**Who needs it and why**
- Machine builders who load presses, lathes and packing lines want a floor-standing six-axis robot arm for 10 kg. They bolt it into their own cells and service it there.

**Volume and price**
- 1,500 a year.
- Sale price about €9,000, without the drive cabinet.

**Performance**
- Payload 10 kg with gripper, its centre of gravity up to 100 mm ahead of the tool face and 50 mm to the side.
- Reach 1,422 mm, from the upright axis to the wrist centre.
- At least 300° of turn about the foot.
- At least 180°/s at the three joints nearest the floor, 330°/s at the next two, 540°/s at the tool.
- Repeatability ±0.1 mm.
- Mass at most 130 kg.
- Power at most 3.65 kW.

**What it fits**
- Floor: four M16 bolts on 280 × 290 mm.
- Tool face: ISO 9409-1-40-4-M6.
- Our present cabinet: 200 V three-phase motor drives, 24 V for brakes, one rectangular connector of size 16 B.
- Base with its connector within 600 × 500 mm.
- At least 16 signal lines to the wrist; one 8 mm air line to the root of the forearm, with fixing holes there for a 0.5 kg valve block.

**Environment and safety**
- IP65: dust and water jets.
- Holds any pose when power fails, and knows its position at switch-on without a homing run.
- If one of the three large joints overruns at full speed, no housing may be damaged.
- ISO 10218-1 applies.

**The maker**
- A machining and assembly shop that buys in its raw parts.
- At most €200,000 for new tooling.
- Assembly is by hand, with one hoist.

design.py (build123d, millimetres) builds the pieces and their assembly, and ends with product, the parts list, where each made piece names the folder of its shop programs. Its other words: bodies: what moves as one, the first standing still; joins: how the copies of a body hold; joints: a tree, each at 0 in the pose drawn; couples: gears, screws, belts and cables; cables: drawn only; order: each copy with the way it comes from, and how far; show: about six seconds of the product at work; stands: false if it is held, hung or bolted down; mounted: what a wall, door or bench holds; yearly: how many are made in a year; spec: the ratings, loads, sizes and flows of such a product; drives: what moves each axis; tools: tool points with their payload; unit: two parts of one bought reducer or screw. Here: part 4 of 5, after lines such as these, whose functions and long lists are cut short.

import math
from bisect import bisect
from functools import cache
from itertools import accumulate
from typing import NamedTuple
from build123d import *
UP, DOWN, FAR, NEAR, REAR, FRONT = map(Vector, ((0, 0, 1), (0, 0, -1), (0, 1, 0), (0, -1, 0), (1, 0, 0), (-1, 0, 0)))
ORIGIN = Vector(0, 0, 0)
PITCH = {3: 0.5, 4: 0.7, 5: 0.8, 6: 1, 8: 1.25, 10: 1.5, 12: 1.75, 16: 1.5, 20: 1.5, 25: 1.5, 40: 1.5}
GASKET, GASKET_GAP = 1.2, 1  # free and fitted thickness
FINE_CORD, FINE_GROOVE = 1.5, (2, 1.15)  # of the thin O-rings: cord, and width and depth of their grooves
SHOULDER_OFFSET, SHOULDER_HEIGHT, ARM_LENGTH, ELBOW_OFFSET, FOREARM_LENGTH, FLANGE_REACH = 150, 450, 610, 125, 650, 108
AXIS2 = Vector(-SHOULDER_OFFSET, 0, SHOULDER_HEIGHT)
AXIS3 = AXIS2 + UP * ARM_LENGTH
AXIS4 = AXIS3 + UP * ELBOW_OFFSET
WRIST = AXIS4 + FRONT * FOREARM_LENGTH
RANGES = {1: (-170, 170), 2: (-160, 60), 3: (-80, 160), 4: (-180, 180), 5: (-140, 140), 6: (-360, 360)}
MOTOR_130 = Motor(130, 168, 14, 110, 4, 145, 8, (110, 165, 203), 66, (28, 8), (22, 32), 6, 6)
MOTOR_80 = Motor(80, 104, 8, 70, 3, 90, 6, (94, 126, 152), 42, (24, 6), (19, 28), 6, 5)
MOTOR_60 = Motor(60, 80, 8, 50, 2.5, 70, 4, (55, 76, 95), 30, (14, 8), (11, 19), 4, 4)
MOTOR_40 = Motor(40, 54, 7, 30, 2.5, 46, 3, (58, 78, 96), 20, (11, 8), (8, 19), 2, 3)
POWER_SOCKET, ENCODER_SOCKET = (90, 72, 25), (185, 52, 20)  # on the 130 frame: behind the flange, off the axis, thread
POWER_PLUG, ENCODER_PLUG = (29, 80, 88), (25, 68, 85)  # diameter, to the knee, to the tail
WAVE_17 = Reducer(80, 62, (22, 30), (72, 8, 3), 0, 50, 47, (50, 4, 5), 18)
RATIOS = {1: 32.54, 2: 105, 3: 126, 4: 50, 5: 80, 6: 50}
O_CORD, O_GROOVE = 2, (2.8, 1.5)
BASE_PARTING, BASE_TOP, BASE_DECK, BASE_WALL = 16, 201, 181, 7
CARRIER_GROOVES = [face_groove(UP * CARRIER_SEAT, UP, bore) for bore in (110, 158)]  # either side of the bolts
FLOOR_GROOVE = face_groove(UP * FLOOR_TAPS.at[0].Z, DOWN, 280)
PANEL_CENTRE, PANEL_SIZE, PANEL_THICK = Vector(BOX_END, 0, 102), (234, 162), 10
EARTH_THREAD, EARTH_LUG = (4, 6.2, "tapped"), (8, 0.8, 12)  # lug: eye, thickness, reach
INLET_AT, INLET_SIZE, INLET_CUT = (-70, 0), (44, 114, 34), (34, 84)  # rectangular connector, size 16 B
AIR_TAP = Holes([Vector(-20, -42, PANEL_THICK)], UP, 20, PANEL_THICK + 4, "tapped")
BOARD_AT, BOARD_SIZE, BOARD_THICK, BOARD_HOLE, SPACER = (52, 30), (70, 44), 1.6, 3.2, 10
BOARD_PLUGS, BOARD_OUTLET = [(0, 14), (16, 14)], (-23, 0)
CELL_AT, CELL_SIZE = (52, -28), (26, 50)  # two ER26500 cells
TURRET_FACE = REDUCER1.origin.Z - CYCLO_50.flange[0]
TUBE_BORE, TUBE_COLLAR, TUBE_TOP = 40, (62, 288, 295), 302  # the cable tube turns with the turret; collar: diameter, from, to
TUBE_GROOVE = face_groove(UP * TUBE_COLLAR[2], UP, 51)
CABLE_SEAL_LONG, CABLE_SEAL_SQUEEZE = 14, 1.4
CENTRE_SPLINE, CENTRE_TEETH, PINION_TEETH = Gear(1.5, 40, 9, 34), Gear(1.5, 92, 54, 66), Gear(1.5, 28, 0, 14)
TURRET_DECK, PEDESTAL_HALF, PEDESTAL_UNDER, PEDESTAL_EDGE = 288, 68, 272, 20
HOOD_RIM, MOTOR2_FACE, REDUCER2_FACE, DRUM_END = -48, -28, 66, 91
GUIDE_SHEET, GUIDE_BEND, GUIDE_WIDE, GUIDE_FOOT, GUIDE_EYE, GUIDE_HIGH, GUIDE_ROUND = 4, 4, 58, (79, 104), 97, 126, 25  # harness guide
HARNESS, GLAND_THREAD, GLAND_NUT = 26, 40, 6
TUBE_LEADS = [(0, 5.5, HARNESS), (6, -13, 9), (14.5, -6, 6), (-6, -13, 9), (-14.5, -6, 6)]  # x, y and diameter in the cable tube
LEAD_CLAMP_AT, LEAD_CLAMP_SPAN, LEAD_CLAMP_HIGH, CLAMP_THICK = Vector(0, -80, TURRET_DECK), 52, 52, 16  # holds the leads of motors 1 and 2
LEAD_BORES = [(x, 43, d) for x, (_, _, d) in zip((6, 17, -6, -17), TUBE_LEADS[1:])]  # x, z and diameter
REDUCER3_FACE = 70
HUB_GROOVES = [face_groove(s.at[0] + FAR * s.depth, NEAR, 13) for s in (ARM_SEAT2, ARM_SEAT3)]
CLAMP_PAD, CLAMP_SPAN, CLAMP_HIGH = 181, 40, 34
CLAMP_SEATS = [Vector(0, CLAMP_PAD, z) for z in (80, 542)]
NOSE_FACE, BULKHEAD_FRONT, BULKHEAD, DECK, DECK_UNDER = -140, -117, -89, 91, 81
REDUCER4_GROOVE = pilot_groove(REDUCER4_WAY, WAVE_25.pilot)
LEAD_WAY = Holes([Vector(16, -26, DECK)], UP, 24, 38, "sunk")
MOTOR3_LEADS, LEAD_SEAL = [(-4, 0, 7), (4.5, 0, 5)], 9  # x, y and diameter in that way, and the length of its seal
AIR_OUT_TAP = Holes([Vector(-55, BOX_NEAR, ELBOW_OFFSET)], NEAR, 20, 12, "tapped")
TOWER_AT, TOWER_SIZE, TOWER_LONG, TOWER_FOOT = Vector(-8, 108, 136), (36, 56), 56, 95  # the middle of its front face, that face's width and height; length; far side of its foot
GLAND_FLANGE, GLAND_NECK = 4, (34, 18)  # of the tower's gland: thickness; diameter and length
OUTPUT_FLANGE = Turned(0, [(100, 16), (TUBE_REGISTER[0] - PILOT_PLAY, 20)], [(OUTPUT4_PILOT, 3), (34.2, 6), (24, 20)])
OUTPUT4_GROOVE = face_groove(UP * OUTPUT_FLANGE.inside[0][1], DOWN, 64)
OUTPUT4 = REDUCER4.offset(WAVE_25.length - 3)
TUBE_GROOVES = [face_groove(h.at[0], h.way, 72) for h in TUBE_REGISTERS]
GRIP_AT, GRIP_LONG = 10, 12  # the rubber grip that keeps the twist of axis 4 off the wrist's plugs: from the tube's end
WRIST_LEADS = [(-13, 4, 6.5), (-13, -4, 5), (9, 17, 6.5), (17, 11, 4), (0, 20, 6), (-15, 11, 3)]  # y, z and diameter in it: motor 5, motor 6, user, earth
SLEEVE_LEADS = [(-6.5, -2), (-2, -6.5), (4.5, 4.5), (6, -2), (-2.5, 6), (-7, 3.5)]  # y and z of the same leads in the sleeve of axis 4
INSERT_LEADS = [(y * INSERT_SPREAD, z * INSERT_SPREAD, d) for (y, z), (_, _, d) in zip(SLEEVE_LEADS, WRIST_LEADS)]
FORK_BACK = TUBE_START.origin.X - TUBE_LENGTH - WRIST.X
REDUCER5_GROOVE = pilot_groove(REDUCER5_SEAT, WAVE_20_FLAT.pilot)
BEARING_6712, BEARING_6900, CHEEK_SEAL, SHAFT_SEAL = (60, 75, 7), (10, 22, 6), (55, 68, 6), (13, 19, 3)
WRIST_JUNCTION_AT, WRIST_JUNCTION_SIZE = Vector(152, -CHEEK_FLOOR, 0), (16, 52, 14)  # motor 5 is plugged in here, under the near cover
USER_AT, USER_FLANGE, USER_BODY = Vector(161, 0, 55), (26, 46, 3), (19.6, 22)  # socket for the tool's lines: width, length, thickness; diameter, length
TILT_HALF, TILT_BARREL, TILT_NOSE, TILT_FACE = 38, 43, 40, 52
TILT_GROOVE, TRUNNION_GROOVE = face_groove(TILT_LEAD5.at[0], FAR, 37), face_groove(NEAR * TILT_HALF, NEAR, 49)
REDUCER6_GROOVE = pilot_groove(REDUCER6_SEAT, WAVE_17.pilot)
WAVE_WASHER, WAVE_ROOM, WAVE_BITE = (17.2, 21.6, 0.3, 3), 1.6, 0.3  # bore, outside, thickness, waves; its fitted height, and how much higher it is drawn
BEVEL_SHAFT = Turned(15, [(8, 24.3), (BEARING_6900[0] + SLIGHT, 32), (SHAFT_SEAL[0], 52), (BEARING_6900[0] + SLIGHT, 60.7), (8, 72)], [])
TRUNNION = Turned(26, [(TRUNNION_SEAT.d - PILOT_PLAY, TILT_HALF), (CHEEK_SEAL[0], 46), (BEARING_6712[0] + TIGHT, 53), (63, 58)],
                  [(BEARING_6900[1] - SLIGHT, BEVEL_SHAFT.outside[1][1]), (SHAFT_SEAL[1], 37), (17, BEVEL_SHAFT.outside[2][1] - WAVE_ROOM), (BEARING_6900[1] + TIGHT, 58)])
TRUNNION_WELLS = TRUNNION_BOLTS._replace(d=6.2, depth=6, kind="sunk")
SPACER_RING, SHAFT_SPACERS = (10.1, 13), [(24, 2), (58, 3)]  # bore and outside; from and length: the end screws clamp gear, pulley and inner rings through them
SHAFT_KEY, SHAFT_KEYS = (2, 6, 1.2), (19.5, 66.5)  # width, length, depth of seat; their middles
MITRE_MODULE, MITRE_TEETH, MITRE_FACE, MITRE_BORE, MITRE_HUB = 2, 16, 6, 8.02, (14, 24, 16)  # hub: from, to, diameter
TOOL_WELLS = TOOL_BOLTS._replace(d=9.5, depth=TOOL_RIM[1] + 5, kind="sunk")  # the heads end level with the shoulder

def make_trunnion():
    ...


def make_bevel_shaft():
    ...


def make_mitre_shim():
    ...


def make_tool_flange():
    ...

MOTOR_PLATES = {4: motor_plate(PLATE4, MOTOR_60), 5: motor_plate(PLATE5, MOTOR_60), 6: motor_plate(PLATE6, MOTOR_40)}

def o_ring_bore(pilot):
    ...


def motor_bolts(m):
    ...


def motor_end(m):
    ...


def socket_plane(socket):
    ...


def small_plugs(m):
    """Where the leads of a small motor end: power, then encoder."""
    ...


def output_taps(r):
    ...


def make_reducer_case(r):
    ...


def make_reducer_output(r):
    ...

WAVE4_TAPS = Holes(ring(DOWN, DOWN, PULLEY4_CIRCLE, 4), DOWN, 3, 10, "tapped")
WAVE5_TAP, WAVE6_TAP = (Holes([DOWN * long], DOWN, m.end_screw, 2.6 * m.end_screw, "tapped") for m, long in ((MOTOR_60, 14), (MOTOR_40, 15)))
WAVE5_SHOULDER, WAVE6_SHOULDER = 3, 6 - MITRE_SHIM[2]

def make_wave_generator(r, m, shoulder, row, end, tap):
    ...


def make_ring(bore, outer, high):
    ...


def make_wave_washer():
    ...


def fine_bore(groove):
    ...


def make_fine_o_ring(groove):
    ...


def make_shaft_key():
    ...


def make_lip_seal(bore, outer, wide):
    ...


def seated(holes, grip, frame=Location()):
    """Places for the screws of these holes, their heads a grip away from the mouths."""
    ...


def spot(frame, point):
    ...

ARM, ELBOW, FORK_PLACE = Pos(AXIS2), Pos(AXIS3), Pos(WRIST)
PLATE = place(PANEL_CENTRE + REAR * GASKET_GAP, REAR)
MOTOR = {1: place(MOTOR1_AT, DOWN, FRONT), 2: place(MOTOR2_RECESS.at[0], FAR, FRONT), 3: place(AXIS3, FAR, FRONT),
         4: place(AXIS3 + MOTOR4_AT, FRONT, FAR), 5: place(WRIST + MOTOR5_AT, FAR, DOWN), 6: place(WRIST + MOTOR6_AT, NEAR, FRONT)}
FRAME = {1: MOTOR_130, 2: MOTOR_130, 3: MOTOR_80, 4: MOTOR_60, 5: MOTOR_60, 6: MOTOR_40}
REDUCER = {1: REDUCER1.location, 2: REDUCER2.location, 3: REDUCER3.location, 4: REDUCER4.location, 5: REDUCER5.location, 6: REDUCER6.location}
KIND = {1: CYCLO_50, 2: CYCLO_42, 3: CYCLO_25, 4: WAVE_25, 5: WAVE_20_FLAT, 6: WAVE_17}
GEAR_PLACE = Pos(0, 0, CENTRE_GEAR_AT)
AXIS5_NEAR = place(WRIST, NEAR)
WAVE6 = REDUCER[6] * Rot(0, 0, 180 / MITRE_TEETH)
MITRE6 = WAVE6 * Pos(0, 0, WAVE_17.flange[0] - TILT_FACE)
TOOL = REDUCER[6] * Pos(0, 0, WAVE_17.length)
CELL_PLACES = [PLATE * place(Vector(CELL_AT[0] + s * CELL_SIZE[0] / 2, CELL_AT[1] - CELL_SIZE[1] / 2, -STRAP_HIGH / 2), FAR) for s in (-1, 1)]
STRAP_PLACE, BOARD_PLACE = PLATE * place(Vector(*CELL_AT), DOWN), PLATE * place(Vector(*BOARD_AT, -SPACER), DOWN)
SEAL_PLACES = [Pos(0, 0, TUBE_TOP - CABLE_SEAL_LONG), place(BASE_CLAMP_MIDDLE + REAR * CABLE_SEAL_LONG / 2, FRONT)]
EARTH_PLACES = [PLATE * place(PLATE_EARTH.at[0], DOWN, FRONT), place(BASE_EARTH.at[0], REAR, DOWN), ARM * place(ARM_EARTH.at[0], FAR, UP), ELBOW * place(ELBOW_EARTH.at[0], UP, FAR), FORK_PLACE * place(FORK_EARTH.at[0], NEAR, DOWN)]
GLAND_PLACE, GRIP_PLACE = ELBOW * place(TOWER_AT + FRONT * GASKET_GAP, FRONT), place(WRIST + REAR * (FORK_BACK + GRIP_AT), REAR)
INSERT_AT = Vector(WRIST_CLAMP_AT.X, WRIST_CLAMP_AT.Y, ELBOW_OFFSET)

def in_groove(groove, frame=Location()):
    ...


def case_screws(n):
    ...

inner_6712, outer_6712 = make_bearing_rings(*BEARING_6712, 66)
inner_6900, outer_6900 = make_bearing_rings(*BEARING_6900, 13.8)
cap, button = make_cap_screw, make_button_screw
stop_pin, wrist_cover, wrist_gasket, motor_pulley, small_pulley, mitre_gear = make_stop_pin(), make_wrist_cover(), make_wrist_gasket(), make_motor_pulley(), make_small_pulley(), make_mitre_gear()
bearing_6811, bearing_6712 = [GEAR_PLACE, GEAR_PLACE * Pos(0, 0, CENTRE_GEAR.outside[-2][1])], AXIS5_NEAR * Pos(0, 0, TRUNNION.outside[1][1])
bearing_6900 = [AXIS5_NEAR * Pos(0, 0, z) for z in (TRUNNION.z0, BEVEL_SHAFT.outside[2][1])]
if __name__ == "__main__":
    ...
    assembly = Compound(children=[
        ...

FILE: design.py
        AXIS5_NEAR * make_trunnion(),  # Trunnion-1
        bearing_6712 * inner_6712,  # Bearing 6712 inner ring-1
        bearing_6712 * outer_6712,  # Bearing 6712 outer ring-1
        AXIS5_NEAR * Pos(0, 0, TRUNNION.inside[1][1] - SHAFT_SEAL[2]) * make_lip_seal(*SHAFT_SEAL),  # Shaft seal-1
        in_groove(TRUNNION_GROOVE, FORK_PLACE) * make_fine_o_ring(TRUNNION_GROOVE),  # Trunnion O-ring-1
        *[p * cap(3, 20) for p in seated(TRUNNION_WELLS, -TRUNNION_WELLS.depth, AXIS5_NEAR)],  # Trunnion screw
        *[p * inner_6900 for p in bearing_6900],  # Bearing 6900 inner ring
        *[p * outer_6900 for p in bearing_6900],  # Bearing 6900 outer ring
        AXIS5_NEAR * Pos(0, 0, TRUNNION.inside[2][1] - WAVE_BITE / 2) * make_wave_washer(),  # Wave washer-1
        AXIS5_NEAR * make_bevel_shaft(),  # Bevel shaft-1
        AXIS5_NEAR * Pos(0, 0, SHAFT_SPACERS[0][0]) * make_ring(*SPACER_RING, SHAFT_SPACERS[0][1]),  # Gear spacer-1
        AXIS5_NEAR * Pos(0, 0, SHAFT_SPACERS[1][0]) * make_ring(*SPACER_RING, SHAFT_SPACERS[1][1]),  # Pulley spacer-1
        *[AXIS5_NEAR * Pos(BEVEL_SHAFT.outside[0][0] / 2 - SHAFT_KEY[2], 0, z) * make_shaft_key() for z in SHAFT_KEYS],  # Shaft key
        *[p * mitre_gear for p in (AXIS5_NEAR, MITRE6)],  # Mitre gear
        MITRE6 * Pos(0, 0, MITRE_HUB[1]) * make_mitre_shim(),  # Mitre shim-1
        REDUCER[6] * make_reducer_case(WAVE_17),  # Reducer 6 case-1
        REDUCER[6] * make_reducer_output(WAVE_17),  # Reducer 6 output-1
        WAVE6 * make_wave_generator(WAVE_17, MOTOR_40, WAVE6_SHOULDER, 4, 18.5, WAVE6_TAP),  # Reducer 6 wave generator-1
        *[p * cap(3, 16) for p in case_screws(6)],  # Case 6 screw
        in_groove(REDUCER6_GROOVE, FORK_PLACE) * make_fine_o_ring(REDUCER6_GROOVE),  # Reducer 6 O-ring-1
        TOOL * make_tool_flange(),  # Tool flange-1
        *[p * cap(5, 30) for p in seated(TOOL_WELLS, -TOOL_WELLS.depth, TOOL)],  # Tool flange screw
    ])


# ======== Product
def copies(name, first, last=None):
    return [f"{name}-{k}" for k in (range(first, last + 1) if last else range(1, first + 1))]


def threads(*groups):
    return [{"male": False, "d": h.d, "pitch": PITCH[h.d], "from": p, "to": p - h.way * h.depth} for h in groups for p in h.at]


def thread(d, z0, z1, male=True, frame=Location()):
    return [{"male": male, "d": d, "pitch": PITCH[d], "from": spot(frame, UP * z0), "to": spot(frame, UP * z1)}]


def made(folder, material, finish):
    return {"folder": folder, "material": material, "finish": finish}


def bought(name, finish, grams, material="steel", **more):
    return {"bought": name, "finish": finish, "material": material, "grams": grams, **more}


WHITE, BLACK, STEEL, DARK = "#f1f1ee paint", "black paint", "steel", "blackened steel"
MOTOR_NAMES = {MOTOR_130: "AC servo motor, 130 frame, 1.2 kW, wound for 4000 rpm, 5.7 N m up to 2000 rpm, 200 V 8 A, with 24 V brake 12 N m and absolute encoder",
               MOTOR_80: "AC servo motor, 80 frame, 750 W, 2.4 N m, 200 V 4.8 A, with 24 V brake 3.2 N m and absolute encoder",
               MOTOR_60: "AC servo motor, 60 frame, 200 W, 0.64 N m, 200 V 1.5 A, with 24 V brake 0.64 N m and absolute encoder",
               MOTOR_40: "AC servo motor, 40 frame, 100 W, 0.32 N m, 200 V 1.3 A, with 24 V brake 0.32 N m and absolute encoder"}
MOTOR_GRAMS = {MOTOR_130: (4600, 2000, 1500, 300), MOTOR_80: (1600, 700, 600, 150), MOTOR_60: (560, 230, 230, 80), MOTOR_40: (300, 110, 130, 50)}  # stator, rotor, brake, encoder
REDUCER_NAMES = {1: "hollow cycloidal reducer size 50, ratio 32.54, with angular contact main bearings", 2: "cycloidal reducer size 42, ratio 105, with angular contact main bearings",
                 3: "cycloidal reducer size 25, ratio 126, with angular contact main bearings", 4: "hollow hat-type strain wave reducer size 25, ratio 50, with crossed roller bearing for 258 N m of tilt",
                 5: "flat cup strain wave reducer size 20, ratio 80, 24 N m rated and 51 peak, with crossed roller bearing", 6: "strain wave reducer size 17, ratio 50, with crossed roller bearing"}
REDUCER_GRAMS = {1: (6000, 7800, 600), 2: (1900, 4200, 200), 3: (1300, 2350, 150), 4: (600, 700, 190), 5: (230, 300, 120), 6: (280, 300, 50)}  # case, output, input


def reducer_parts(n):
    return [f"Reducer {n} {part}" for part in (("case", "carrier", "input") if n < 4 else ("case", "output", "wave generator"))]


def motor_parts(n):
    """Stator, rotor, brake and encoder of an axis."""
    return [f"Motor {FRAME[n].side} {part}-{2 if n in (2, 5) else 1}" for part in ("stator", "rotor", "brake", "encoder")]


def motor_pieces(m):
    big = m is MOTOR_130
    tapped = (thread(POWER_SOCKET[2], 0, 12, frame=socket_plane(POWER_SOCKET).location) if big else threads(motor_bolts(m)) if m.side <= 60 else [], threads(motor_end(m)), [],
              thread(ENCODER_SOCKET[2], 0, 12, frame=socket_plane(ENCODER_SOCKET).location) if big else [])
    return {f"Motor {m.side} {part}": bought(MOTOR_NAMES[m], STEEL if part == "rotor" else BLACK, grams, threads=holes) for part, grams, holes in zip(("stator", "rotor", "brake", "encoder"), MOTOR_GRAMS[m], tapped)}


def reducer_pieces(n):
    tapped = ([], threads(output_taps(KIND[n])), threads({4: WAVE4_TAPS, 5: WAVE5_TAP, 6: WAVE6_TAP}[n]) if n > 3 else [])
    return {part: bought(REDUCER_NAMES[n], DARK if part == "Reducer 4 case" else STEEL, grams, threads=holes) for part, grams, holes in zip(reducer_parts(n), REDUCER_GRAMS[n], tapped)}


FINE_O_RINGS = {"Floor": FLOOR_GROOVE, "Cable tube": TUBE_GROOVE, "Carrier inner": CARRIER_GROOVES[0], "Carrier outer": CARRIER_GROOVES[1], "Hub": HUB_GROOVES[0], "Reducer 4": REDUCER4_GROOVE, "Output": OUTPUT4_GROOVE, "Forearm": TUBE_GROOVES[0],
                "Reducer 5": REDUCER5_GROOVE, "Tilt": TILT_GROOVE, "Trunnion": TRUNNION_GROOVE, "Reducer 6": REDUCER6_GROOVE}
# All screws but the earth screws go in with thread lock, which also seals the threads that run through: four of motor 3, two of reducer 4.
SCREWS = {"Plate screw": "ISO4762 M5x20", "Connector screw": "ISO4762 M4x10", "Earth screw": "ISO4762 M4x6", "Lead clamp screw": "ISO4762 M5x60", "Floor screw": "ISO7380 M5x10", "Board screw": "ISO7380 M3x6", "Strap screw": "ISO7380 M3x6",
          "Bracket screw": "ISO4762 M5x10", "Base clamp screw": "ISO4762 M5x55", "Case 1 screw": "ISO4762 M8x50", "Carrier 1 screw": "ISO4762 M10x30", "Motor 130 screw": "ISO4762 M8x25",
          "Pinion screw, thread lock": "ISO7380 M6x16", "Guide screw": "ISO4762 M5x12", "Input gear 2 screw, thread lock": "ISO4762 M6x70", "Case 2 screw": "ISO4762 M6x30", "Carrier 2 screw": "ISO4762 M10x30",
          "Gland screw": "ISO4762 M4x12", "Ear screw": "ISO4762 M5x25", "Clamp screw": "ISO4762 M5x40", "Carrier 3 screw": "ISO4762 M8x30", "Case 3 screw": "ISO4762 M5x16", "Stop set screw": "ISO4026 M6x16", "Motor 80 screw": "ISO4762 M6x20",
          "Input gear 3 screw, thread lock": "ISO4762 M5x45", "Junction screw": "ISO4762 M4x10", "Elbow cover screw": "ISO4762 M5x45", "Motor 60 screw": "ISO7380 M4x8", "Tension screw": "ISO4762 M4x10",
          "End screw M4, thread lock": "ISO7380 M4x10", "Pulley screw": "ISO4762 M3x20", "Case 4 screw": "ISO4762 M4x25", "Output 4 screw": "ISO4762 M5x20", "Tube screw": "ISO4762 M5x20",
          "Case 5 screw": "ISO4762 M3x12", "Output 5 screw": "ISO4762 M5x16", "Socket screw": "ISO7380 M3x10", "Wrist cover screw": "ISO4762 M3x10", "Motor 40 screw": "ISO7380 M3x8",
          "End screw M3, thread lock": "ISO7380 M3x8", "Trunnion screw": "ISO4762 M3x20", "Case 6 screw": "ISO4762 M3x16", "Tool flange screw": "ISO4762 M5x30"}


def fixed(n):
    return [part for part in motor_parts(n) if "rotor" not in part]


def unit(n):
    return [f"{part}-1" for part in reducer_parts(n)]


def bearing(size, k):
    return [f"Bearing {size} {side} ring-{k}" for side in ("inner", "outer")]


def end_fixing(size, k):
    return [f"End washer M{size}-{k}", f"End screw M{size}, thread lock-{k}"]


def put(names, way=None, travel=40, **more):
    step = {"put": [names] if isinstance(names, str) else names, **more}
    return {**step, "from": way, "travel": travel} if way else step


def group(name, *steps):
    return {"group": name, "steps": [s for step in steps for s in (step if isinstance(step, list) else [step])]}


def each(names, way, travel=40):
    return [put(name, way, travel) for name in names]


def tube_screws(first, taps, frame, way):
    """Each comes in from the side, between two ribs, with its captive washer."""
    outward = [Vector(0, p.Y, p.Z - AXIS4.Z).normalized() for p in (spot(frame, p) for p in taps.at)]
    return [step for k, out in enumerate(outward, first) for step in (group(f"tube screw {k}", put(f"Tube screw-{k}"), put(f"Tube washer-{k}", -way)), put(f"@tube screw {k}", path=[way * 40, out * 60]))]


def belt_motor(n, way, screws, pulley_copy, fixing):
    """A wrist motor with its plate and pulley, built on the bench."""
    return group(f"motor {n}", put(motor_parts(n)), put(f"Motor plate {n}-1", way), put(screws, way), put(pulley_copy, way), each(fixing, way))


def hinge(name, on, moves, at, axis, limits=None):
    return {"name": name, "type": "hinge", "on": on, "moves": moves, "at": at, "axis": axis, **({"range": limits} if limits else {})}


def cable(d, *runs, finish="black rubber"):
    """Runs are (body, origin, points with their headings)."""
    return {"d": d, "finish": finish, "through": [[name, origin + Vector(p), Vector(way).normalized()] for name, origin, points in runs for p, way in points]}


def plug_tail(n, socket, size):
    return spot(MOTOR[n] * socket_plane(socket).location, Vector(size[2], 0, size[1]))


def lug_tail(k):
    return spot(EARTH_PLACES[k], Vector(EARTH_LUG[2], 0, 2.2))


def bend(corner, into, onward, radius):
    """A right-angle bend: its start, middle and end."""
    corner = Vector(corner)
    return [(corner - into * radius, into), (corner + (onward - into) * radius * (1 - math.sqrt(0.5)), into + onward), (corner + onward * radius, onward)]


def flowing(points):
    """The inner points of a row, each heading from its one neighbour to the other."""
    return [(b, (b - a).normalized() + (c - b).normalized()) for a, b, c in zip(points, points[1:], points[2:])]


INLET_BACK = spot(PLATE, Vector(*INLET_AT, PANEL_THICK + GASKET_GAP - 18))
HARNESS_BEND, COIL_FRONT = 82, -25  # the coil in the base turns first about this x, and then behind axis 1
BASE_COIL = [[(0, 114, -7), (45, 103, -13), (90, 86, -15), (135, 69, -14), (180, 55, -10)],
             [(180, 41, 0), (225, 41, 1), (270, 43, 3), (315, 47, 5), (360, 56, 11), (390, 70, 27), (420, 102, 44), (442, 139, 62), (450, BASE_DECK, 90)]]  # degrees round, height, degrees of climb
SHOULDER_LOOP = [((256, 290, -74), (0.8, 1, -0.45)), ((158, 441, -160), (-1, -0.15, 0)), ((30, 302, -96), (-0.3, -1, 0.6))]
ELBOW_LOOP = [((-33, 254, 36), (-0.85, 1, 0.6)), ((-138, 298, 57), (-1, -0.15, 0.05)), ((-218, 214, 78), (-0.05, -1, 0.25)), ((-156, 119, 111), (1, -0.45, 0.3))]
TOWER_BEND = 28  # radius of the harness's middle in the tower
TOWER_LEADS = {"air": (8, 4), "motor 3": (-1.5, 3.5), "encoder 3": (10, -2.5), "motor 4": (3, 9), "encoder 4": (-3, 10), "earth": (-1, -11.5),
               0: (4.5, -8.5), 1: (-1.5, -7.5), 2: (-7.5, -1), 3: (-6.5, -7), 4: (1.5, -2.5), 5: (9, -6)}  # y and z where they leave its jacket; numbers are the wrist's leads
CUP_WAYS = [[((42, -20, 30), (1, 0, -1)), ((49, -40, -28), (-0.4, -0.5, -1)), ((9, -70, -49), (-0.45, -1, 0.25))],
            [((45, -32, 32), (1, -0.3, -0.85)), ((52, -55, -18), (-0.3, -0.5, -1)), ((23, -78, -53), (-1, -0.85, -0.35))]]  # of motor 3's leads, behind the motor
WRIST_BEND = 27  # radius of the wrist's leads ahead of their clamp
TUBE_TURNS, TUBE_COIL = 2, 24  # they lie in loose turns of this radius in the forearm tube


def up_the_tube(lead, onward, start=()):
    """From the connector through the clamp on its plate, loose through a turn and a quarter in the base, and up to the seal that grips it on the turret: 1 m takes the twist of axis 1."""
    (x, y, _), middle = TUBE_LEADS[lead], TUBE_LEADS[0][1]
    held = [spot(SEAL_PLACES[1], Vector(x, y, z)) for z in (0, CABLE_SEAL_LONG)]
    coil = [*(start or [((INLET_BACK.X, INLET_BACK.Y + 0.85 * x, held[0].Z), FRONT)]), *((p, FRONT) for p in held)]
    for centre, rows in zip((COIL_FRONT, HARNESS_BEND), BASE_COIL):
        for turn, z, climb in rows:
            inward, way = FAR.rotate(Axis.Z, -turn), FRONT.rotate(Axis.Y, climb).rotate(Axis.Z, -turn)
            coil.append((Vector(centre, middle, z) + inward * (x - HARNESS_BEND) + inward.cross(way) * (middle - y), way))
    return [("base", ORIGIN, coil), ("turret", ORIGIN, [((x, y, TUBE_TOP - CABLE_SEAL_LONG), UP), *onward])]


def motor_lead(lead, *onward):
    """A lead of motor 1 or 2, from the main connector through the clamp on the turret."""
    (tube_x, tube_y, d), (x, z, _) = TUBE_LEADS[lead], LEAD_BORES[lead - 1]
    over = bend((tube_x, tube_y, TURRET_DECK + z), UP, NEAR, TURRET_DECK + z - TUBE_TOP)
    return cable(d, *up_the_tube(lead, [*over, *((LEAD_CLAMP_AT + Vector(x, s * CLAMP_THICK / 2, z), NEAR) for s in (1, -1)), *onward]))


def through_clamp(seat):
    return [(seat + Vector(0, CLAMP_HIGH, s * CLAMP_THICK) / 2, UP) for s in (-1, 1)]


def harness_way(*start):
    """Up the cable tube, through the guide, the shoulder's loop, the upper arm and the elbow's loop, into the tower's gland."""
    eye, (lower, upper) = TURRET_DECK + GUIDE_EYE, map(through_clamp, CLAMP_SEATS)
    return [*up_the_tube(0, [*bend((0, TUBE_LEADS[0][1], eye), UP, FAR, HARNESS_BEND), ((0, GUIDE_FOOT[1] + 20, eye), FAR)], start), ("turret", AXIS2, SHOULDER_LOOP),
            ("upper arm", AXIS2, [*lower, ((0, 163, 200), UP), ((0, 163, 422), UP), *upper]),
            ("elbow", AXIS3, ELBOW_LOOP), ("elbow", ORIGIN, [(spot(GLAND_PLACE, UP * z), REAR) for z in (GLAND_NECK[1], 0)])]


def from_tower(lead, *onward):
    """Out of the harness's jacket at the gland, and round the tower's corner into the elbow box."""
    y, z = TOWER_LEADS[lead]
    start = TOWER_AT + Vector(-GASKET_GAP, y, z)
    return "elbow", AXIS3, [(start, REAR), *bend(start + REAR * (4 + TOWER_BEND + y), REAR, NEAR, TOWER_BEND + y), *onward]


def wound(lead, steps=24):
    """Loose turns in the forearm tube, from the output flange to the grip; they open and close gently."""
    start, end = (Vector(0, *p[:2]) for p in (SLEEVE_LEADS[lead], WRIST_LEADS[lead]))
    turn = 360 * TUBE_TURNS + start.get_signed_angle(end, REAR)
    mouth, grip = OUTPUT4.offset(OUTPUT_FLANGE.outside[-1][1]).origin, GRIP_PLACE.position + REAR * GRIP_LONG
    ease = lambda t: (1 - math.cos(math.pi * min(t, 1))) / 2
    points = []
    for t in (k / steps for k in range(steps + 1)):
        radius = TUBE_COIL - (TUBE_COIL - start.length) * (1 - ease(3 * t)) - (TUBE_COIL - end.length) * (1 - ease(3 - 3 * t))
        points.append(mouth + (grip - mouth) * t + start.normalized().rotate(Axis.X, turn * ease(t)) * radius)
    return [(points[0], FRONT), *flowing(points)]


def to_the_wrist(lead, *onward, **finish):
    """A lead from the tower through the clamp on the deck, the sleeve of axis 4 and the tube, to the grip at its end."""
    (y, z), (held_y, held_z, d), (grip_y, grip_z, _) = SLEEVE_LEADS[lead], INSERT_LEADS[lead], WRIST_LEADS[lead]
    held, radius = INSERT_AT + Vector(CLAMP_THICK / 2, held_y, held_z), WRIST_BEND - held_y
    return cable(d, from_tower(lead, *bend(held + REAR * radius, NEAR, FRONT, radius), (held + FRONT * CLAMP_THICK, FRONT), ((BULKHEAD + 4, y, ELBOW_OFFSET + z), FRONT)), ("forearm", ORIGIN, wound(lead)),
                 ("forearm", WRIST, [*(((FORK_BACK + GRIP_AT + x, grip_y, grip_z), FRONT) for x in (GRIP_LONG, 0)), *onward]), **finish)


def to_wrist_junction(z):
    """Round the end of motor 5, through the passage to the near belt pocket."""
    y = WRIST_JUNCTION_AT.Y - WRIST_JUNCTION_SIZE[2] / 2
    return [*bend((198.5, y, z), NEAR, FRONT, 20), ((WRIST_JUNCTION_AT.X + WRIST_JUNCTION_SIZE[0] / 2, y, z), FRONT)]


def motor_plugs(n, origin):
    return [spot(MOTOR[n], p) - origin for p in small_plugs(FRAME[n])]


# Supply: the cabinet's six drives (200 V three-phase, 3.65 kW in all) reach the main connector; the cabinet, with the fuses of all its rails, is left out.
#   Motor rails, up to 200 V: motors 1 and 2, 8 A (21 A peak) on 1.5 mm2 leads of their own; in the harness motor 3, 4.8 A (15 A) on 1 mm2, and motors 4 to 6, 1.5 A (5 A) on 0.75 mm2.
#   Brake rail, 24 V 3 A from the cabinet's six brake outputs: a pair in each power lead. Encoder rail, 5 V 1.2 A from the drives: a shielded lead to each encoder.
#   Backup rail, 3.6 V under 1 mA: two cells, each through its fuse and diode on the battery board, to the six encoder leads at the main connector.
#   Earth: a core in each power lead earths its motor; plate, base, upper arm, elbow and fork have a 2.5 mm2 wire and a screw each (the arm's leaves the harness behind its lower clamp); covers are earthed by their screws, on seats left bare.
#   The cabinet's two-channel stop circuit cuts the drives and the brake rail. 18 user lines (30 V 0.5 A) end on the wrist; the 8 mm air line runs inside the harness's jacket to the elbow.
# The harness holds ten leads, the earth wires and the air line in a jacket of 1.5. The modules of the main connector unclip, and pass tube and windows.
# Its leads run unbroken from the main connector to the keyed plugs of their motors (motor 3: 250 V 20 A; motors 4 to 6: 250 V 6 A), which pass the elbow's tower one by one.
#   The elbow cover carries only the air fitting, on a slack line: with it off, every axis can be driven and keeps its count.
# Twist is taken between clamps. Axis 1: 170 degrees on 0.98 m or more, in leads of torsion grade for 180 degrees a metre.
#   Axes 2 and 3: loops of 0.88 and 0.63 m, clamped untwisted with both axes at zero. Axis 4: 180 degrees on 0.51 m or more.
#   Every lead and earth wire in the harness is of the high grade for robot wrists, 540 degrees a metre.
CABLES = [
    cable(HARNESS, *harness_way()),
    cable(8, *harness_way((spot(PLATE, AIR_TAP.at[0] + DOWN * 12), FRONT), ((202, -37, 80), (-0.25, -0.75, 1))), finish="blue plastic"),
    cable(8, from_tower("air", ((28, 24, 158), (-0.3, -1, 0.3)), ((-15, 0, 166), (-1, -0.15, 0)), ((-54, -14, 146), (-0.5, -0.7, -1)), (AIR_OUT_TAP.at[0] + FAR * 12, NEAR)), finish="blue plastic"),
    motor_lead(1, ((19, -142, 311), (0.9, -1, -0.1)), ((137, -140, 307), (1, 0.05, 0.05)), ((214, -136, 362), (-0.2, -0.6, 1)), (plug_tail(1, POWER_SOCKET, POWER_PLUG), FRONT)),
    motor_lead(2, ((22, -129, 314), (0.8, -1, -0.1)), ((150, -127, 311), (1, 0.05, 0.2)), ((219, -124, 374), (0.1, -0.1, 1)), ((218, -124, 450), (-0.1, 0, 1)), (plug_tail(1, ENCODER_SOCKET, ENCODER_PLUG), FRONT)),
    motor_lead(3, ((-16, -115, 319), (-1, -0.9, -1)), (plug_tail(2, POWER_SOCKET, POWER_PLUG), FRONT)),
    motor_lead(4, ((-16, -148, 324), (0.6, -1, -0.15)), ((15, -199, 324), (-0.2, -1, 0)), ((-20, -217, 328), (-1, 0.1, 0.1)), (plug_tail(2, ENCODER_SOCKET, ENCODER_PLUG), FRONT)),
    *(cable(d, from_tower(f"{name} 3", *bend(LEAD_WAY.at[0] + Vector(dx, 0, 58), NEAR, DOWN, 24), *((LEAD_WAY.at[0] + Vector(dx, 0, z), DOWN) for z in (0, -LEAD_SEAL)), *cup_way, (p + Vector(0, 8, 4), NEAR)))
      for name, (dx, _, d), p, cup_way in zip(("motor", "encoder"), MOTOR3_LEADS, motor_plugs(3, AXIS3), CUP_WAYS)),
    cable(6.5, from_tower("motor 4", ((17, 50, 158), (-0.6, -0.9, 0.3)), (motor_plugs(4, AXIS3)[0] + Vector(8, 0, -2), FRONT))),
    cable(5, from_tower("encoder 4", ((12, 62, 156), (-0.8, -0.5, 0.55)), (motor_plugs(4, AXIS3)[1] + Vector(8, 0, -2), (-1, 0.15, -0.2)))),
    *(to_the_wrist(lead, *bend((198.5, y, z), FRONT, NEAR, 26)[:2], *to_wrist_junction(z)) for lead, (y, z, _) in enumerate(WRIST_LEADS[:2])),
    *(cable(d, ("forearm", WRIST, [((198.5, p.Y - 8, p.Z), NEAR), *to_wrist_junction(p.Z)])) for (_, _, d), p in zip(WRIST_LEADS, motor_plugs(5, WRIST))),
    to_the_wrist(2, ((214, 9, 22), (-1, 0, 0.5)), ((190, 11, 34), (-1, 0.1, 0.3)), ((160, 15, 37), (-1, 0.1, 0)), (motor_plugs(6, WRIST)[0] + UP * 3, (-1, 0, -0.3))),
    to_the_wrist(3, ((208, 19, 23), (-1, 0.2, 0.8)), ((178, 22, 36), (-1, 0.1, 0)), ((135, 24, 35), (-1, 0, -0.1)), (motor_plugs(6, WRIST)[1] + Vector(0, 2, 2), (-1, -0.3, -0.3))),
    to_the_wrist(4, ((200, 0, 30), (-1, 0, 0.4)), (USER_AT + Vector(2, 0, -16), FRONT)),
    to_the_wrist(5, ((206, -28, 17), (-0.5, -1, 0)), ((190, -50, 16), (-1, -0.6, -0.1)), *bend(lug_tail(4) - WRIST + DOWN * 9, FRONT, UP, 9), finish="green plastic"),
    cable(3, from_tower("earth", ((28, 44, 102), (0.3, -1, -0.5)), (lug_tail(3) - AXIS3, NEAR)), finish="green plastic"),
    cable(4, ("base", ORIGIN, [(spot(BOARD_PLACE, Vector(*BOARD_OUTLET, 8)), FRONT), ((185, 0, 95), (0, -1, -1)), ((190, -55, 66), (0.4, -1, 0)), (INLET_BACK + Vector(0, -8, -34), REAR)])),
    cable(3, ("base", ORIGIN, [(lug_tail(0), NEAR), ((211, -41, 68), (-0.35, -1, 0.05)), (INLET_BACK + Vector(0, 8, -28), REAR)]), finish="green plastic"),
    cable(3, ("base", ORIGIN, [(lug_tail(1), DOWN), ((196, -12, 88), (-0.5, -0.5, -1)), ((186, -58, 80), (0.3, -1, 0)), (INLET_BACK + Vector(0, -8, -22), REAR)]), finish="green plastic"),
    cable(3, *harness_way()[:3], ("upper arm", AXIS2, [*through_clamp(CLAMP_SEATS[0]), ((21, 196, 109), REAR), ((42, 190, 84), DOWN), ((32, 176, 44), (-0.3, -1, -0.9)), ((28, 144, 28), (0, -1, -0.3)), (lug_tail(2) - AXIS2, DOWN)]), finish="green plastic"),
    *(cable(2, ("base", ORIGIN, [(spot(p, UP * (CELL_SIZE[1] + 1)), FRONT), (spot(BOARD_PLACE, Vector(*plug, 7)), REAR)]), finish="red plastic") for p, plug in zip(CELL_PLACES, BOARD_PLUGS)),
]

product = {
    "name": "Six-axis industrial robot arm",
    "yearly": 1500,
    "pieces": {
        "Base": made("base", "ductile iron", WHITE),
        "Turret": made("turret", "ductile iron", WHITE),
        "Upper arm": made("upper_arm", "ductile iron", WHITE),
        "Elbow housing": made("elbow_housing", "aluminium A356", WHITE),
        "Elbow cover": made("elbow_cover", "aluminium A356", WHITE),
        "Forearm tube": made("forearm_tube", "aluminium A356", WHITE),
        "Wrist fork": made("wrist_fork", "aluminium A356", WHITE),
        "Tilt body": made("tilt_body", "aluminium A356", WHITE),
        "Wrist cover": made("wrist_cover", "aluminium A380", WHITE),
        "Cable tube": made("cable_tube", "steel C45", "nickel"),
        "Bearing spacer": made("bearing_spacer", "steel C45", STEEL),
        "Stop pin": made("stop_pin", "steel C45", "zinc steel"),
        "Elbow stop pin": made("elbow_stop_pin", "steel C45", "zinc steel"),
        "Stop post": made("stop_post", "steel C45", "zinc steel"),
        "Centre gear": made("centre_gear", "case-hardening steel 16MnCr5", STEEL),
        "Pinion": made("pinion", "case-hardening steel 16MnCr5", STEEL),
        "Input gear 2": made("input_gear_2", "case-hardening steel 16MnCr5", STEEL),
        "Input gear 3": made("input_gear_3", "case-hardening steel 16MnCr5", STEEL),
        "Bevel shaft": made("bevel_shaft", "alloy steel 42CrMo4", STEEL),
        "Trunnion": made("trunnion", "steel C45", "nickel"),
        "Motor pulley": made("motor_pulley", "aluminium 7075-T6", "aluminium"),
        "Small pulley": made("small_pulley", "aluminium 7075-T6", "aluminium"),
        "Axis 4 pulley": made("axis_4_pulley", "aluminium 7075-T6", "aluminium"),
        "Output flange": made("output_flange", "steel C45", "nickel"),
        "Tool flange": made("tool_flange", "steel C45", "nickel"),
        "Cable sleeve": made("cable_sleeve", "acetal (POM)", "white plastic"),
        "Connector plate": made("connector_plate", "aluminium 6061-T6", WHITE),
        "Floor plate": made("floor_plate", "aluminium 5052-H32", WHITE),
        "Harness guide": made("harness_guide", "mild steel S235", WHITE),
        "Clamp bracket": made("clamp_bracket", "mild steel S235", "zinc steel"),
        "Cell strap": made("cell_strap", "galvanised steel DX51D", "zinc steel"),
        **{f"Motor plate {n}": made(f"motor_plate_{n}", "mild steel S235", "zinc steel") for n in MOTOR_PLATES},
        **{f"{name} gasket": made(f"{name.lower()}_gasket", "rubber NBR", "grey rubber") for name in ("Connector", "Wrist")},
        **{f"{name} gasket": made(f"{name.lower()}_gasket", "foam", "grey rubber") for name in ("Deck", "Arch", "Tower")},  # closed-cell
        "Battery board": made("battery_board", "FR4", "green plastic"),
        **{name: piece for m in MOTOR_NAMES for name, piece in motor_pieces(m).items()},
        **{name: piece for n in KIND for name, piece in reducer_pieces(n).items()},
        **{name: {"bought": size} for name, size in SCREWS.items()},
        "Tube washer": {"bought": "ISO7089 M5"},
        **{f"Reducer {n} O-ring": {"bought": f"ORING {o_ring_bore(KIND[n].pilot)}x{O_CORD}", "material": "rubber NBR"} for n in (1, 2, 3)},
        **{f"Motor {m.side} O-ring": {"bought": f"ORING {o_ring_bore(m.pilot)}x{O_CORD}", "material": "rubber NBR"} for m in (MOTOR_130, MOTOR_80)},
        **{f"{name} O-ring": {"bought": f"ORING {fine_bore(groove)}x{FINE_CORD}", "material": "rubber NBR"} for name, groove in FINE_O_RINGS.items()},
        **{f"Bearing 6811 {side} ring": bought("sealed ball bearing 6811, 55 x 72 x 9, clearance C3", STEEL, 42) for side in ("inner", "outer")},

        **{f"Bearing 6712 {side} ring": bought("sealed ball bearing 6712, 60 x 75 x 7", STEEL, 30) for side in ("inner", "outer")},
        **{f"Bearing 6900 {side} ring": bought("sealed ball bearing 6900, 10 x 22 x 6, clearance C3", STEEL, 5) for side in ("inner", "outer")},
        "Wave washer": bought("wave spring washer for a 22 mm bearing, 17.2 x 21.6 x 0.3, three waves, 2.8 high when free, 60 N at 1.6", DARK, 0.3, "spring steel", flexible=True),
        "Mitre gear": bought("spiral mitre gear, module 2, 16 teeth, bore 8 with keyway, hardened, lapped as a matched pair", STEEL, 24),
        "Mitre shim": bought("shim ring 8 x 14 x 1, notched for a key", STEEL, 0.8),
        **{f"Belt {n}": bought(f"toothed belt HTD 5M, 5 mm pitch, {long} long, 9 wide", "black rubber", grams, "rubber CR") for n, long, grams in ((4, 230, 8), (5, 430, 15), (6, 325, 11))},
        "Tube lip seal": bought("radial shaft seal 46 x 62 x 7", "black rubber", 14, "rubber NBR"),
        "Cheek lip seal": bought("radial shaft seal 55 x 68 x 6", "black rubber", 9, "rubber NBR"),
        "Shaft seal": bought("radial shaft seal 13 x 19 x 3", "black rubber", 1, "rubber FKM"),
        "Lead grip": bought("slit six-hole cable seal for a 62 mm bore", "black rubber", 40, "rubber NBR"),
        "Cable seal": bought("slit multi-hole cable seal for a 40 mm bore", "black rubber", 12, "rubber NBR"),
        "Motor lead seal": bought("slit two-hole cable seal for a 24 mm bore", "black rubber", 5, "rubber NBR"),
        "Flange gasket": bought("flange gasket for a size 16 B bulkhead connector", "black rubber", 3, "rubber NBR"),
        "Gland gasket": bought("slit flange gasket for the elbow's gland", "black rubber", 2, "rubber NBR"),
        "Socket gasket": bought("flange gasket for the user socket", "black rubber", 1, "rubber NBR"),
        "Gasket limiter": bought("spacer ring 5.3 x 8 x 2", "zinc steel", 0.4),
        "Stop buffer": bought("polyurethane buffer sleeve 18 x 32 x 26, 90 Shore A", "black rubber", 17, "TPU"),
        "Elbow buffer": bought("polyurethane buffer sleeve 15 x 32 x 26, 90 Shore A", "black rubber", 20, "TPU"),
        "Post buffer": bought("polyurethane buffer sleeve 20 x 26 x 22, 90 Shore A", "black rubber", 6, "TPU"),
        "Pinion washer": bought("shaft end washer 6.4 x 30 x 3", "zinc steel", 16),
        "End washer M4": bought("shaft end washer 4.3 x 16 x 2", "zinc steel", 3),
        "End washer M3": bought("shaft end washer 3.2 x 12 x 1.5", "zinc steel", 1.2),
        **{f"{name} spacer": bought(f"ground spacer ring 10 x 13 x {long}", STEEL, 0.4 * long) for name, (_, long) in zip(("Gear", "Pulley"), SHAFT_SPACERS)},
        "Earth lug": bought("crimp ring terminal M4, 2.5 mm2, toothed", "zinc steel", 1, "copper"),
        "Carrier dowel": bought("hardened and ground diamond locating pin 6 x 16", STEEL, 3),
        "Tube dowel": bought("hardened and ground diamond locating pin 4 x 12", STEEL, 1),
        "Shaft key": bought("parallel key DIN 6885 2 x 2 x 6", STEEL, 0.2),
        "Grease plug": bought("screw plug M10 with sealing collar", "zinc steel", 7, threads=thread(10, 0, -8)),
        "Wrist grease plug": bought("screw plug M6 with sealing collar", DARK, 3, threads=thread(6, 0, -8)),
        "Harness gland": bought("split cable gland M40 for a 26 mm cable", "black plastic", 40, "PA6", threads=thread(GLAND_THREAD, 0, -12)),
        "Elbow gland": bought("split flange gland with rubber cable grip for a 26 mm harness, IP65", "black plastic", 22, "PA6"),
        "Wrist lead clamp": bought("split block clamp, bore 28", "black plastic", 30, "PP"),
        "Wrist lead insert": bought("slit six-hole cable grip for a 28 mm bore", "black rubber", 11, "rubber NBR"),
        "Lead clamp": bought("split block clamp for four leads of 6 and 9 mm", "black plastic", 38, "PP"),
        "Base clamp": bought("split block clamp, bore 40", "black plastic", 28, "PP"),
        "Gland nut": bought("lock nut M40 for cable glands", "zinc steel", 27, threads=thread(GLAND_THREAD, 0, GLAND_NUT, False)),
        "Harness clamp": bought("split block clamp for a 26 mm harness", "black plastic", 19, "PP"),
        "Wrist junction": bought("connector block for a motor's power and encoder leads, keyed, 250 V 10 A", "black plastic", 16, "PA6"),
        "Air fitting": bought("push-in bulkhead fitting M20 for 8 mm tube", DARK, 40, "brass", threads=thread(20, 0, -12)),
        "User socket": bought("flanged circular socket, 19 poles, 30 V 0.5 A, with cap and a keyed right-angle plug for its lead", "black plastic", 25, "brass"),
        "Main connector": bought("rectangular bulkhead connector size 16 B with two levers and clip-in modules, 500 V 25 A", "aluminium", 330, "aluminium"),
        "Power plug": bought("keyed right-angle motor plug with coupling nut, 6 poles, 500 V 23 A", BLACK, 130, "aluminium", threads=thread(POWER_SOCKET[2], 1, 12.5, False)),
        "Encoder plug": bought("keyed right-angle encoder plug with coupling nut, 10 poles", BLACK, 80, "aluminium", threads=thread(ENCODER_SOCKET[2], 1, 12.5, False)),
        "Board spacer": bought("hexagon spacer M3 x 10, male and female", "brass", 2, "brass", threads=thread(3, 0, -6) + thread(3, SPACER, SPACER - 7, False)),
        "Backup cell": bought("lithium primary cell ER26500, 3.6 V 8.5 Ah, sleeved, with lead and plug", "blue plastic", 55),
        "Cell pad": bought("self-adhesive foam pad 50 x 22 x 3", "black rubber", 1, "foam"),
    },
    "bodies": {
        "base": ["Base-1"],
        "turret": ["Turret-1", unit(1)[0], unit(2)[0], "Reducer 1 O-ring-1", "Reducer 2 O-ring-1", *copies("Case 1 screw", 8), *copies("Case 2 screw", 16), bearing(6811, 2)[1], "Cable tube-1", "Cable tube O-ring-1", "Cable seal-1", *fixed(1), *fixed(2),
                   *copies("Motor 130 O-ring", 2), *copies("Power plug", 2), *copies("Encoder plug", 2), *copies("Motor 130 screw", 8), *copies("Grease plug", 2), "Harness guide-1", *copies("Guide screw", 2), "Lead clamp-1", *copies("Lead clamp screw", 2), "Harness gland-1", "Gland nut-1", *copies("Stop pin", 2), *copies("Stop buffer", 2)],
        "centre gear": ["Centre gear-1", unit(1)[2], *copies("Bearing 6811 inner ring", 2)],
        "rotor 1": [motor_parts(1)[1], "Pinion-1", "Pinion washer-1", "Pinion screw, thread lock-1"],
        "rotor 2": [motor_parts(2)[1], "Input gear 2-1", "Input gear 2 screw, thread lock-1", unit(2)[2]],
        "upper arm": ["Upper arm-1", unit(2)[1], unit(3)[1], *copies("Carrier 2 screw", 9), *copies("Carrier 3 screw", 9), *copies("Carrier dowel", 2, 3), *copies("Hub O-ring", 2), *copies("Grease plug", 4, 5), *copies("Harness clamp", 2), *copies("Clamp screw", 4), "Earth lug-3", "Earth screw-3"],
        "elbow": ["Elbow housing-1", unit(3)[0], "Reducer 3 O-ring-1", *copies("Case 3 screw", 16), *fixed(3), "Motor 80 O-ring-1", *copies("Motor 80 screw", 4), "Grease plug-6", "Elbow stop pin-1", "Elbow buffer-1", "Stop set screw-1", "Earth lug-4", "Earth screw-4", "Motor lead seal-1",
                  "Wrist lead clamp-1", "Wrist lead insert-1", *copies("Lead clamp screw", 3, 4), "Gland gasket-1", "Elbow gland-1", *copies("Gland screw", 4),
                  "Deck gasket-1", "Arch gasket-1", "Tower gasket-1", "Elbow cover-1", *copies("Elbow cover screw", 3), "Ear screw-1", *copies("Gasket limiter", 4), "Air fitting-2",
                  "Reducer 4 O-ring-1", *fixed(4), *copies("Motor 60 screw", 4), "Motor plate 4-1", *copies("Tension screw", 2), "Belt 4-1", unit(4)[0], *copies("Case 4 screw", 12)],
        "rotor 3": [motor_parts(3)[1], "Input gear 3-1", "Input gear 3 screw, thread lock-1", unit(3)[2]],
        "rotor 4": [motor_parts(4)[1], "Motor pulley-1", *end_fixing(4, 1)],
        "wave generator 4": [unit(4)[2], "Axis 4 pulley-1", *copies("Pulley screw", 4)],
        "forearm": ["Forearm tube-1", unit(4)[1], "Cable sleeve-1", "Output flange-1", *copies("Output 4 screw", 8), *copies("Tube dowel", 2), *copies("Tube washer", 16), *copies("Tube screw", 16), "Wrist fork-1", *fixed(5), *fixed(6),
                    "Socket gasket-1", "User socket-1", *copies("Socket screw", 2), "Wrist junction-1", *copies("Junction screw", 2), "Earth lug-5", "Earth screw-5",
                    *copies("Motor 60 screw", 5, 8), *copies("Motor 40 screw", 4), "Motor plate 5-1", "Motor plate 6-1", *copies("Tension screw", 3, 10), "Belt 5-1", "Belt 6-1", unit(5)[0], *copies("Case 5 screw", 8), bearing(6712, 1)[1],
                    "Output O-ring-1", *copies("Forearm O-ring", 2), "Reducer 5 O-ring-1", "Cheek lip seal-1", "Lead grip-1", *copies("Wrist gasket", 2), *copies("Wrist cover", 2), *copies("Wrist cover screw", 12)],
        "rotor 5": [motor_parts(5)[1], "Motor pulley-2", *end_fixing(4, 2)],
        "wave generator 5": [unit(5)[2], "Motor pulley-3", *end_fixing(4, 3)],
        "tilt": ["Tilt body-1", unit(5)[1], *copies("Output 5 screw", 6), *copies("Wrist grease plug", 2), "Trunnion-1", *copies("Trunnion screw", 4), bearing(6712, 1)[0], "Shaft seal-1", *copies("Bearing 6900 outer ring", 2), "Wave washer-1", unit(6)[0], *copies("Case 6 screw", 8),
                 "Tilt O-ring-1", "Trunnion O-ring-1", "Reducer 6 O-ring-1"],
        "rotor 6": [motor_parts(6)[1], "Small pulley-1", *end_fixing(3, 1)],
        "bevel shaft": ["Bevel shaft-1", *copies("Bearing 6900 inner ring", 2), *copies("Shaft key", 2), "Gear spacer-1", "Pulley spacer-1", "Small pulley-2", "Mitre gear-1", *end_fixing(3, 2), *end_fixing(3, 3)],
        "wave generator 6": [unit(6)[2], "Mitre shim-1", "Mitre gear-2", *end_fixing(3, 4)],
        "flange": ["Tool flange-1", unit(6)[1], *copies("Tool flange screw", 4)],
    },
    "joins": [
        *([f"Stop pin-{k}", other, "press"] for k in (1, 2) for other in (f"Stop buffer-{k}", "Turret-1")), ["Elbow buffer-1", "Elbow stop pin-1", "press"],
        ["Stop post-1", "Base-1", "press"], ["Post buffer-1", "Stop post-1", "press"],
        *([dowel, seat, "press"] for dowel, seat in zip(copies("Carrier dowel", 3) + copies("Tube dowel", 2), ("Base-1", "Upper arm-1", "Upper arm-1", "Output flange-1", "Wrist fork-1"))),
        *([race_ring, "Centre gear-1", "press"] for race_ring in copies("Bearing 6811 inner ring", 2)), [bearing(6811, 1)[1], unit(1)[1], "press"], [bearing(6712, 1)[0], "Trunnion-1", "press"],
        *([race_ring, "Bevel shaft-1", "press"] for race_ring in copies("Bearing 6900 inner ring", 2)), [bearing(6900, 1)[1], "Trunnion-1", "press"],
        ["Cable tube-1", "Turret-1", "press"], ["Tube lip seal-1", "Base-1", "press"], ["Shaft seal-1", "Trunnion-1", "press"],
        ["Cheek lip seal-1", "Wrist fork-1", "press"], ["Lead grip-1", "Forearm tube-1", "press"], ["Cable seal-1", "Cable tube-1", "press"], ["Motor lead seal-1", "Elbow housing-1", "press"],
        ["Cable seal-2", "Base clamp-1", "clamp"], ["Wrist lead insert-1", "Wrist lead clamp-1", "clamp"],
        ["Arch gasket-1", "Elbow housing-1", "glue"], ["Tower gasket-1", "Elbow housing-1", "glue"], ["Cell pad-1", "Cell strap-1", "glue"], ["Cell pad-2", "Connector plate-1", "glue"],
    ],
    "joints": [
        hinge("axis 1", "base", "turret", UP * TURRET_FACE, UP, RANGES[1]),
        hinge("axis 2", "turret", "upper arm", AXIS2 + FAR * REDUCER2_FACE, FAR, RANGES[2]),
        hinge("axis 3", "upper arm", "elbow", AXIS3 + FAR * REDUCER3_FACE, FAR, RANGES[3]),
        hinge("axis 4", "elbow", "forearm", OUTPUT4.origin, FRONT, RANGES[4]),
        hinge("axis 5", "forearm", "tilt", WRIST, FAR, RANGES[5]),
        hinge("axis 6", "tilt", "flange", TOOL.position, FRONT, RANGES[6]),
        hinge("centre gear", "turret", "centre gear", GEAR_PLACE.position, UP),
        *(hinge(f"rotor {n}", on, f"rotor {n}", MOTOR[n].position, way) for n, on, way in ((1, "turret", UP), (2, "turret", FAR), (3, "elbow", FAR), (4, "elbow", FRONT), (5, "forearm", FAR), (6, "forearm", FAR))),
        *(hinge(f"wave generator {n}", on, f"wave generator {n}", REDUCER[n].position, way) for n, on, way in ((4, "elbow", FRONT), (5, "forearm", FAR), (6, "tilt", FRONT))),
        hinge("bevel shaft", "tilt", "bevel shaft", WRIST + NEAR * TILT_HALF, FAR),
    ],
    "couples": [
        {"follows": "centre gear", "drive": "axis 1", "ratio": -RATIOS[1], "between": [unit(1)[2], unit(1)[1]], "unit": True},
        {"follows": "rotor 1", "drive": "centre gear", "ratio": -CENTRE_TEETH.teeth / PINION_TEETH.teeth, "between": ["Pinion-1", "Centre gear-1"]},
        {"follows": "rotor 2", "drive": "axis 2", "ratio": RATIOS[2], "between": [unit(2)[2], unit(2)[1]], "unit": True},
        {"follows": "rotor 3", "drive": "axis 3", "ratio": -RATIOS[3], "between": [unit(3)[2], unit(3)[1]], "unit": True},
        *({"follows": f"wave generator {n}", "drive": f"axis {n}", "ratio": -RATIOS[n], "between": [unit(n)[2], unit(n)[1]], "unit": True} for n in (4, 5, 6)),
        {"follows": "rotor 4", "drive": "wave generator 4", "between": ["Motor pulley-1", "Axis 4 pulley-1"], "belt": "Belt 4-1"},
        {"follows": "rotor 5", "drive": "wave generator 5", "between": ["Motor pulley-2", "Motor pulley-3"], "belt": "Belt 5-1"},
        {"follows": "bevel shaft", "drive": "wave generator 6", "ratio": 1, "between": ["Mitre gear-1", "Mitre gear-2"]},
        {"follows": "rotor 6", "drive": "bevel shaft", "between": ["Small pulley-1", "Small pulley-2"], "belt": "Belt 6-1"},  # motor 6 also makes one turn for each of axis 5
    ],
    # The torques are the reducers' ratings, to which the drives are limited; axes 1 and 2 give them up to 110 degrees a second, and less from there to full speed.
    "drives": [{"joint": f"axis {n}", "by": motor_parts(n)[:2], "rated": rated, "peak": peak, "speed": speed, "brake": True, **({"with": "axis 5"} if n == 6 else {})}
               for n, rated, peak, speed in ((1, 490, 1225, 200), (2, 412, 1029, 200), (3, 230, 612, 200), (4, 38, 98, 375), (5, 24, 51, 375), (6, 11, 32, 600))],
    "tools": [{"on": "Tool flange-1", "at": WRIST + FRONT * FLANGE_REACH, "payload_kg": 10}],
    "cables": CABLES,
    "order": [  # leads are laid and plugged before their seals, clamps and covers go on, and grease goes in before its plugs
        put("Base-1"), put(["Tube lip seal-1", "Carrier inner O-ring-1", "Carrier outer O-ring-1"], UP), put("Bearing spacer-1", UP), put("Carrier dowel-1", UP), *each(("Stop post-1", "Post buffer-1"), UP, 60),
        group("centre gear", put("Centre gear-1"), put(bearing(6811, 2), UP)),
        group("reducer 1", put(unit(1)), put(bearing(6811, 1), DOWN), put("@centre gear", UP, 60), put("Reducer 1 O-ring-1", UP, 60)),
        group("cable tube", put("Cable tube-1"), put("Cable tube O-ring-1", UP)),
        group("turret", put("Turret-1"), put("@cable tube", DOWN, 80), put("@reducer 1", DOWN, 130), put(copies("Case 1 screw", 8), DOWN, 70)),
        put("@turret", UP, 80), put(copies("Carrier 1 screw", 9), DOWN), put(copies("Grease plug", 2), UP), put("Grease plug-3", FAR), put("Cable seal-1", UP),
        put("Harness guide-1", UP), put(copies("Guide screw", 2), UP), put("Harness gland-1", FAR), put("Gland nut-1", NEAR, 20), put("Lead clamp-1", UP), put(copies("Lead clamp screw", 2), UP, 70),
        group("motor 1", put(motor_parts(1)), each(("Motor 130 O-ring-1", "Pinion-1", "Pinion washer-1", "Pinion screw, thread lock-1"), DOWN)),
        put("@motor 1", UP, 60), put(copies("Motor 130 screw", 4), UP),
        group("reducer 2", put(unit(2)), put("Reducer 2 O-ring-1", NEAR)),
        put("@reducer 2", FAR, 70), put(copies("Case 2 screw", 16), FAR), put(copies("Stop pin", 2), FAR), put(copies("Stop buffer", 2), FAR),
        group("motor 2", put(motor_parts(2)), each(("Motor 130 O-ring-2", "Input gear 2-1", "Input gear 2 screw, thread lock-1"), FAR, 90)),
        put("@motor 2", NEAR, 130), put(copies("Motor 130 screw", 5, 8), NEAR), put(["Power plug-1", "Encoder plug-1"], NEAR, 20), put(["Power plug-2", "Encoder plug-2"], DOWN, 20),
        group("arm", put("Upper arm-1"), put(copies("Carrier dowel", 2, 3) + copies("Hub O-ring", 2), NEAR)),
        put("@arm", FAR), put(copies("Carrier 2 screw", 9), FAR, 80), *each(("Earth lug-3", "Earth screw-3"), FAR, 70),
        group("reducer 3", put(unit(3)), put("Reducer 3 O-ring-1", NEAR, 50)),
        group("motor 3", put(motor_parts(3)), each(("Motor 80 O-ring-1", "Input gear 3-1", "Input gear 3 screw, thread lock-1"), FAR, 70)),
        group("reducer 4", put(unit(4)), put("Reducer 4 O-ring-1", REAR), put("Axis 4 pulley-1", REAR), put(copies("Pulley screw", 4), REAR)),
        group("output flange", put("Output flange-1"), put("Tube dowel-1", FRONT), put("Output O-ring-1", REAR)),
        belt_motor(4, FRONT, copies("Motor 60 screw", 4), "Motor pulley-1", end_fixing(4, 1)),
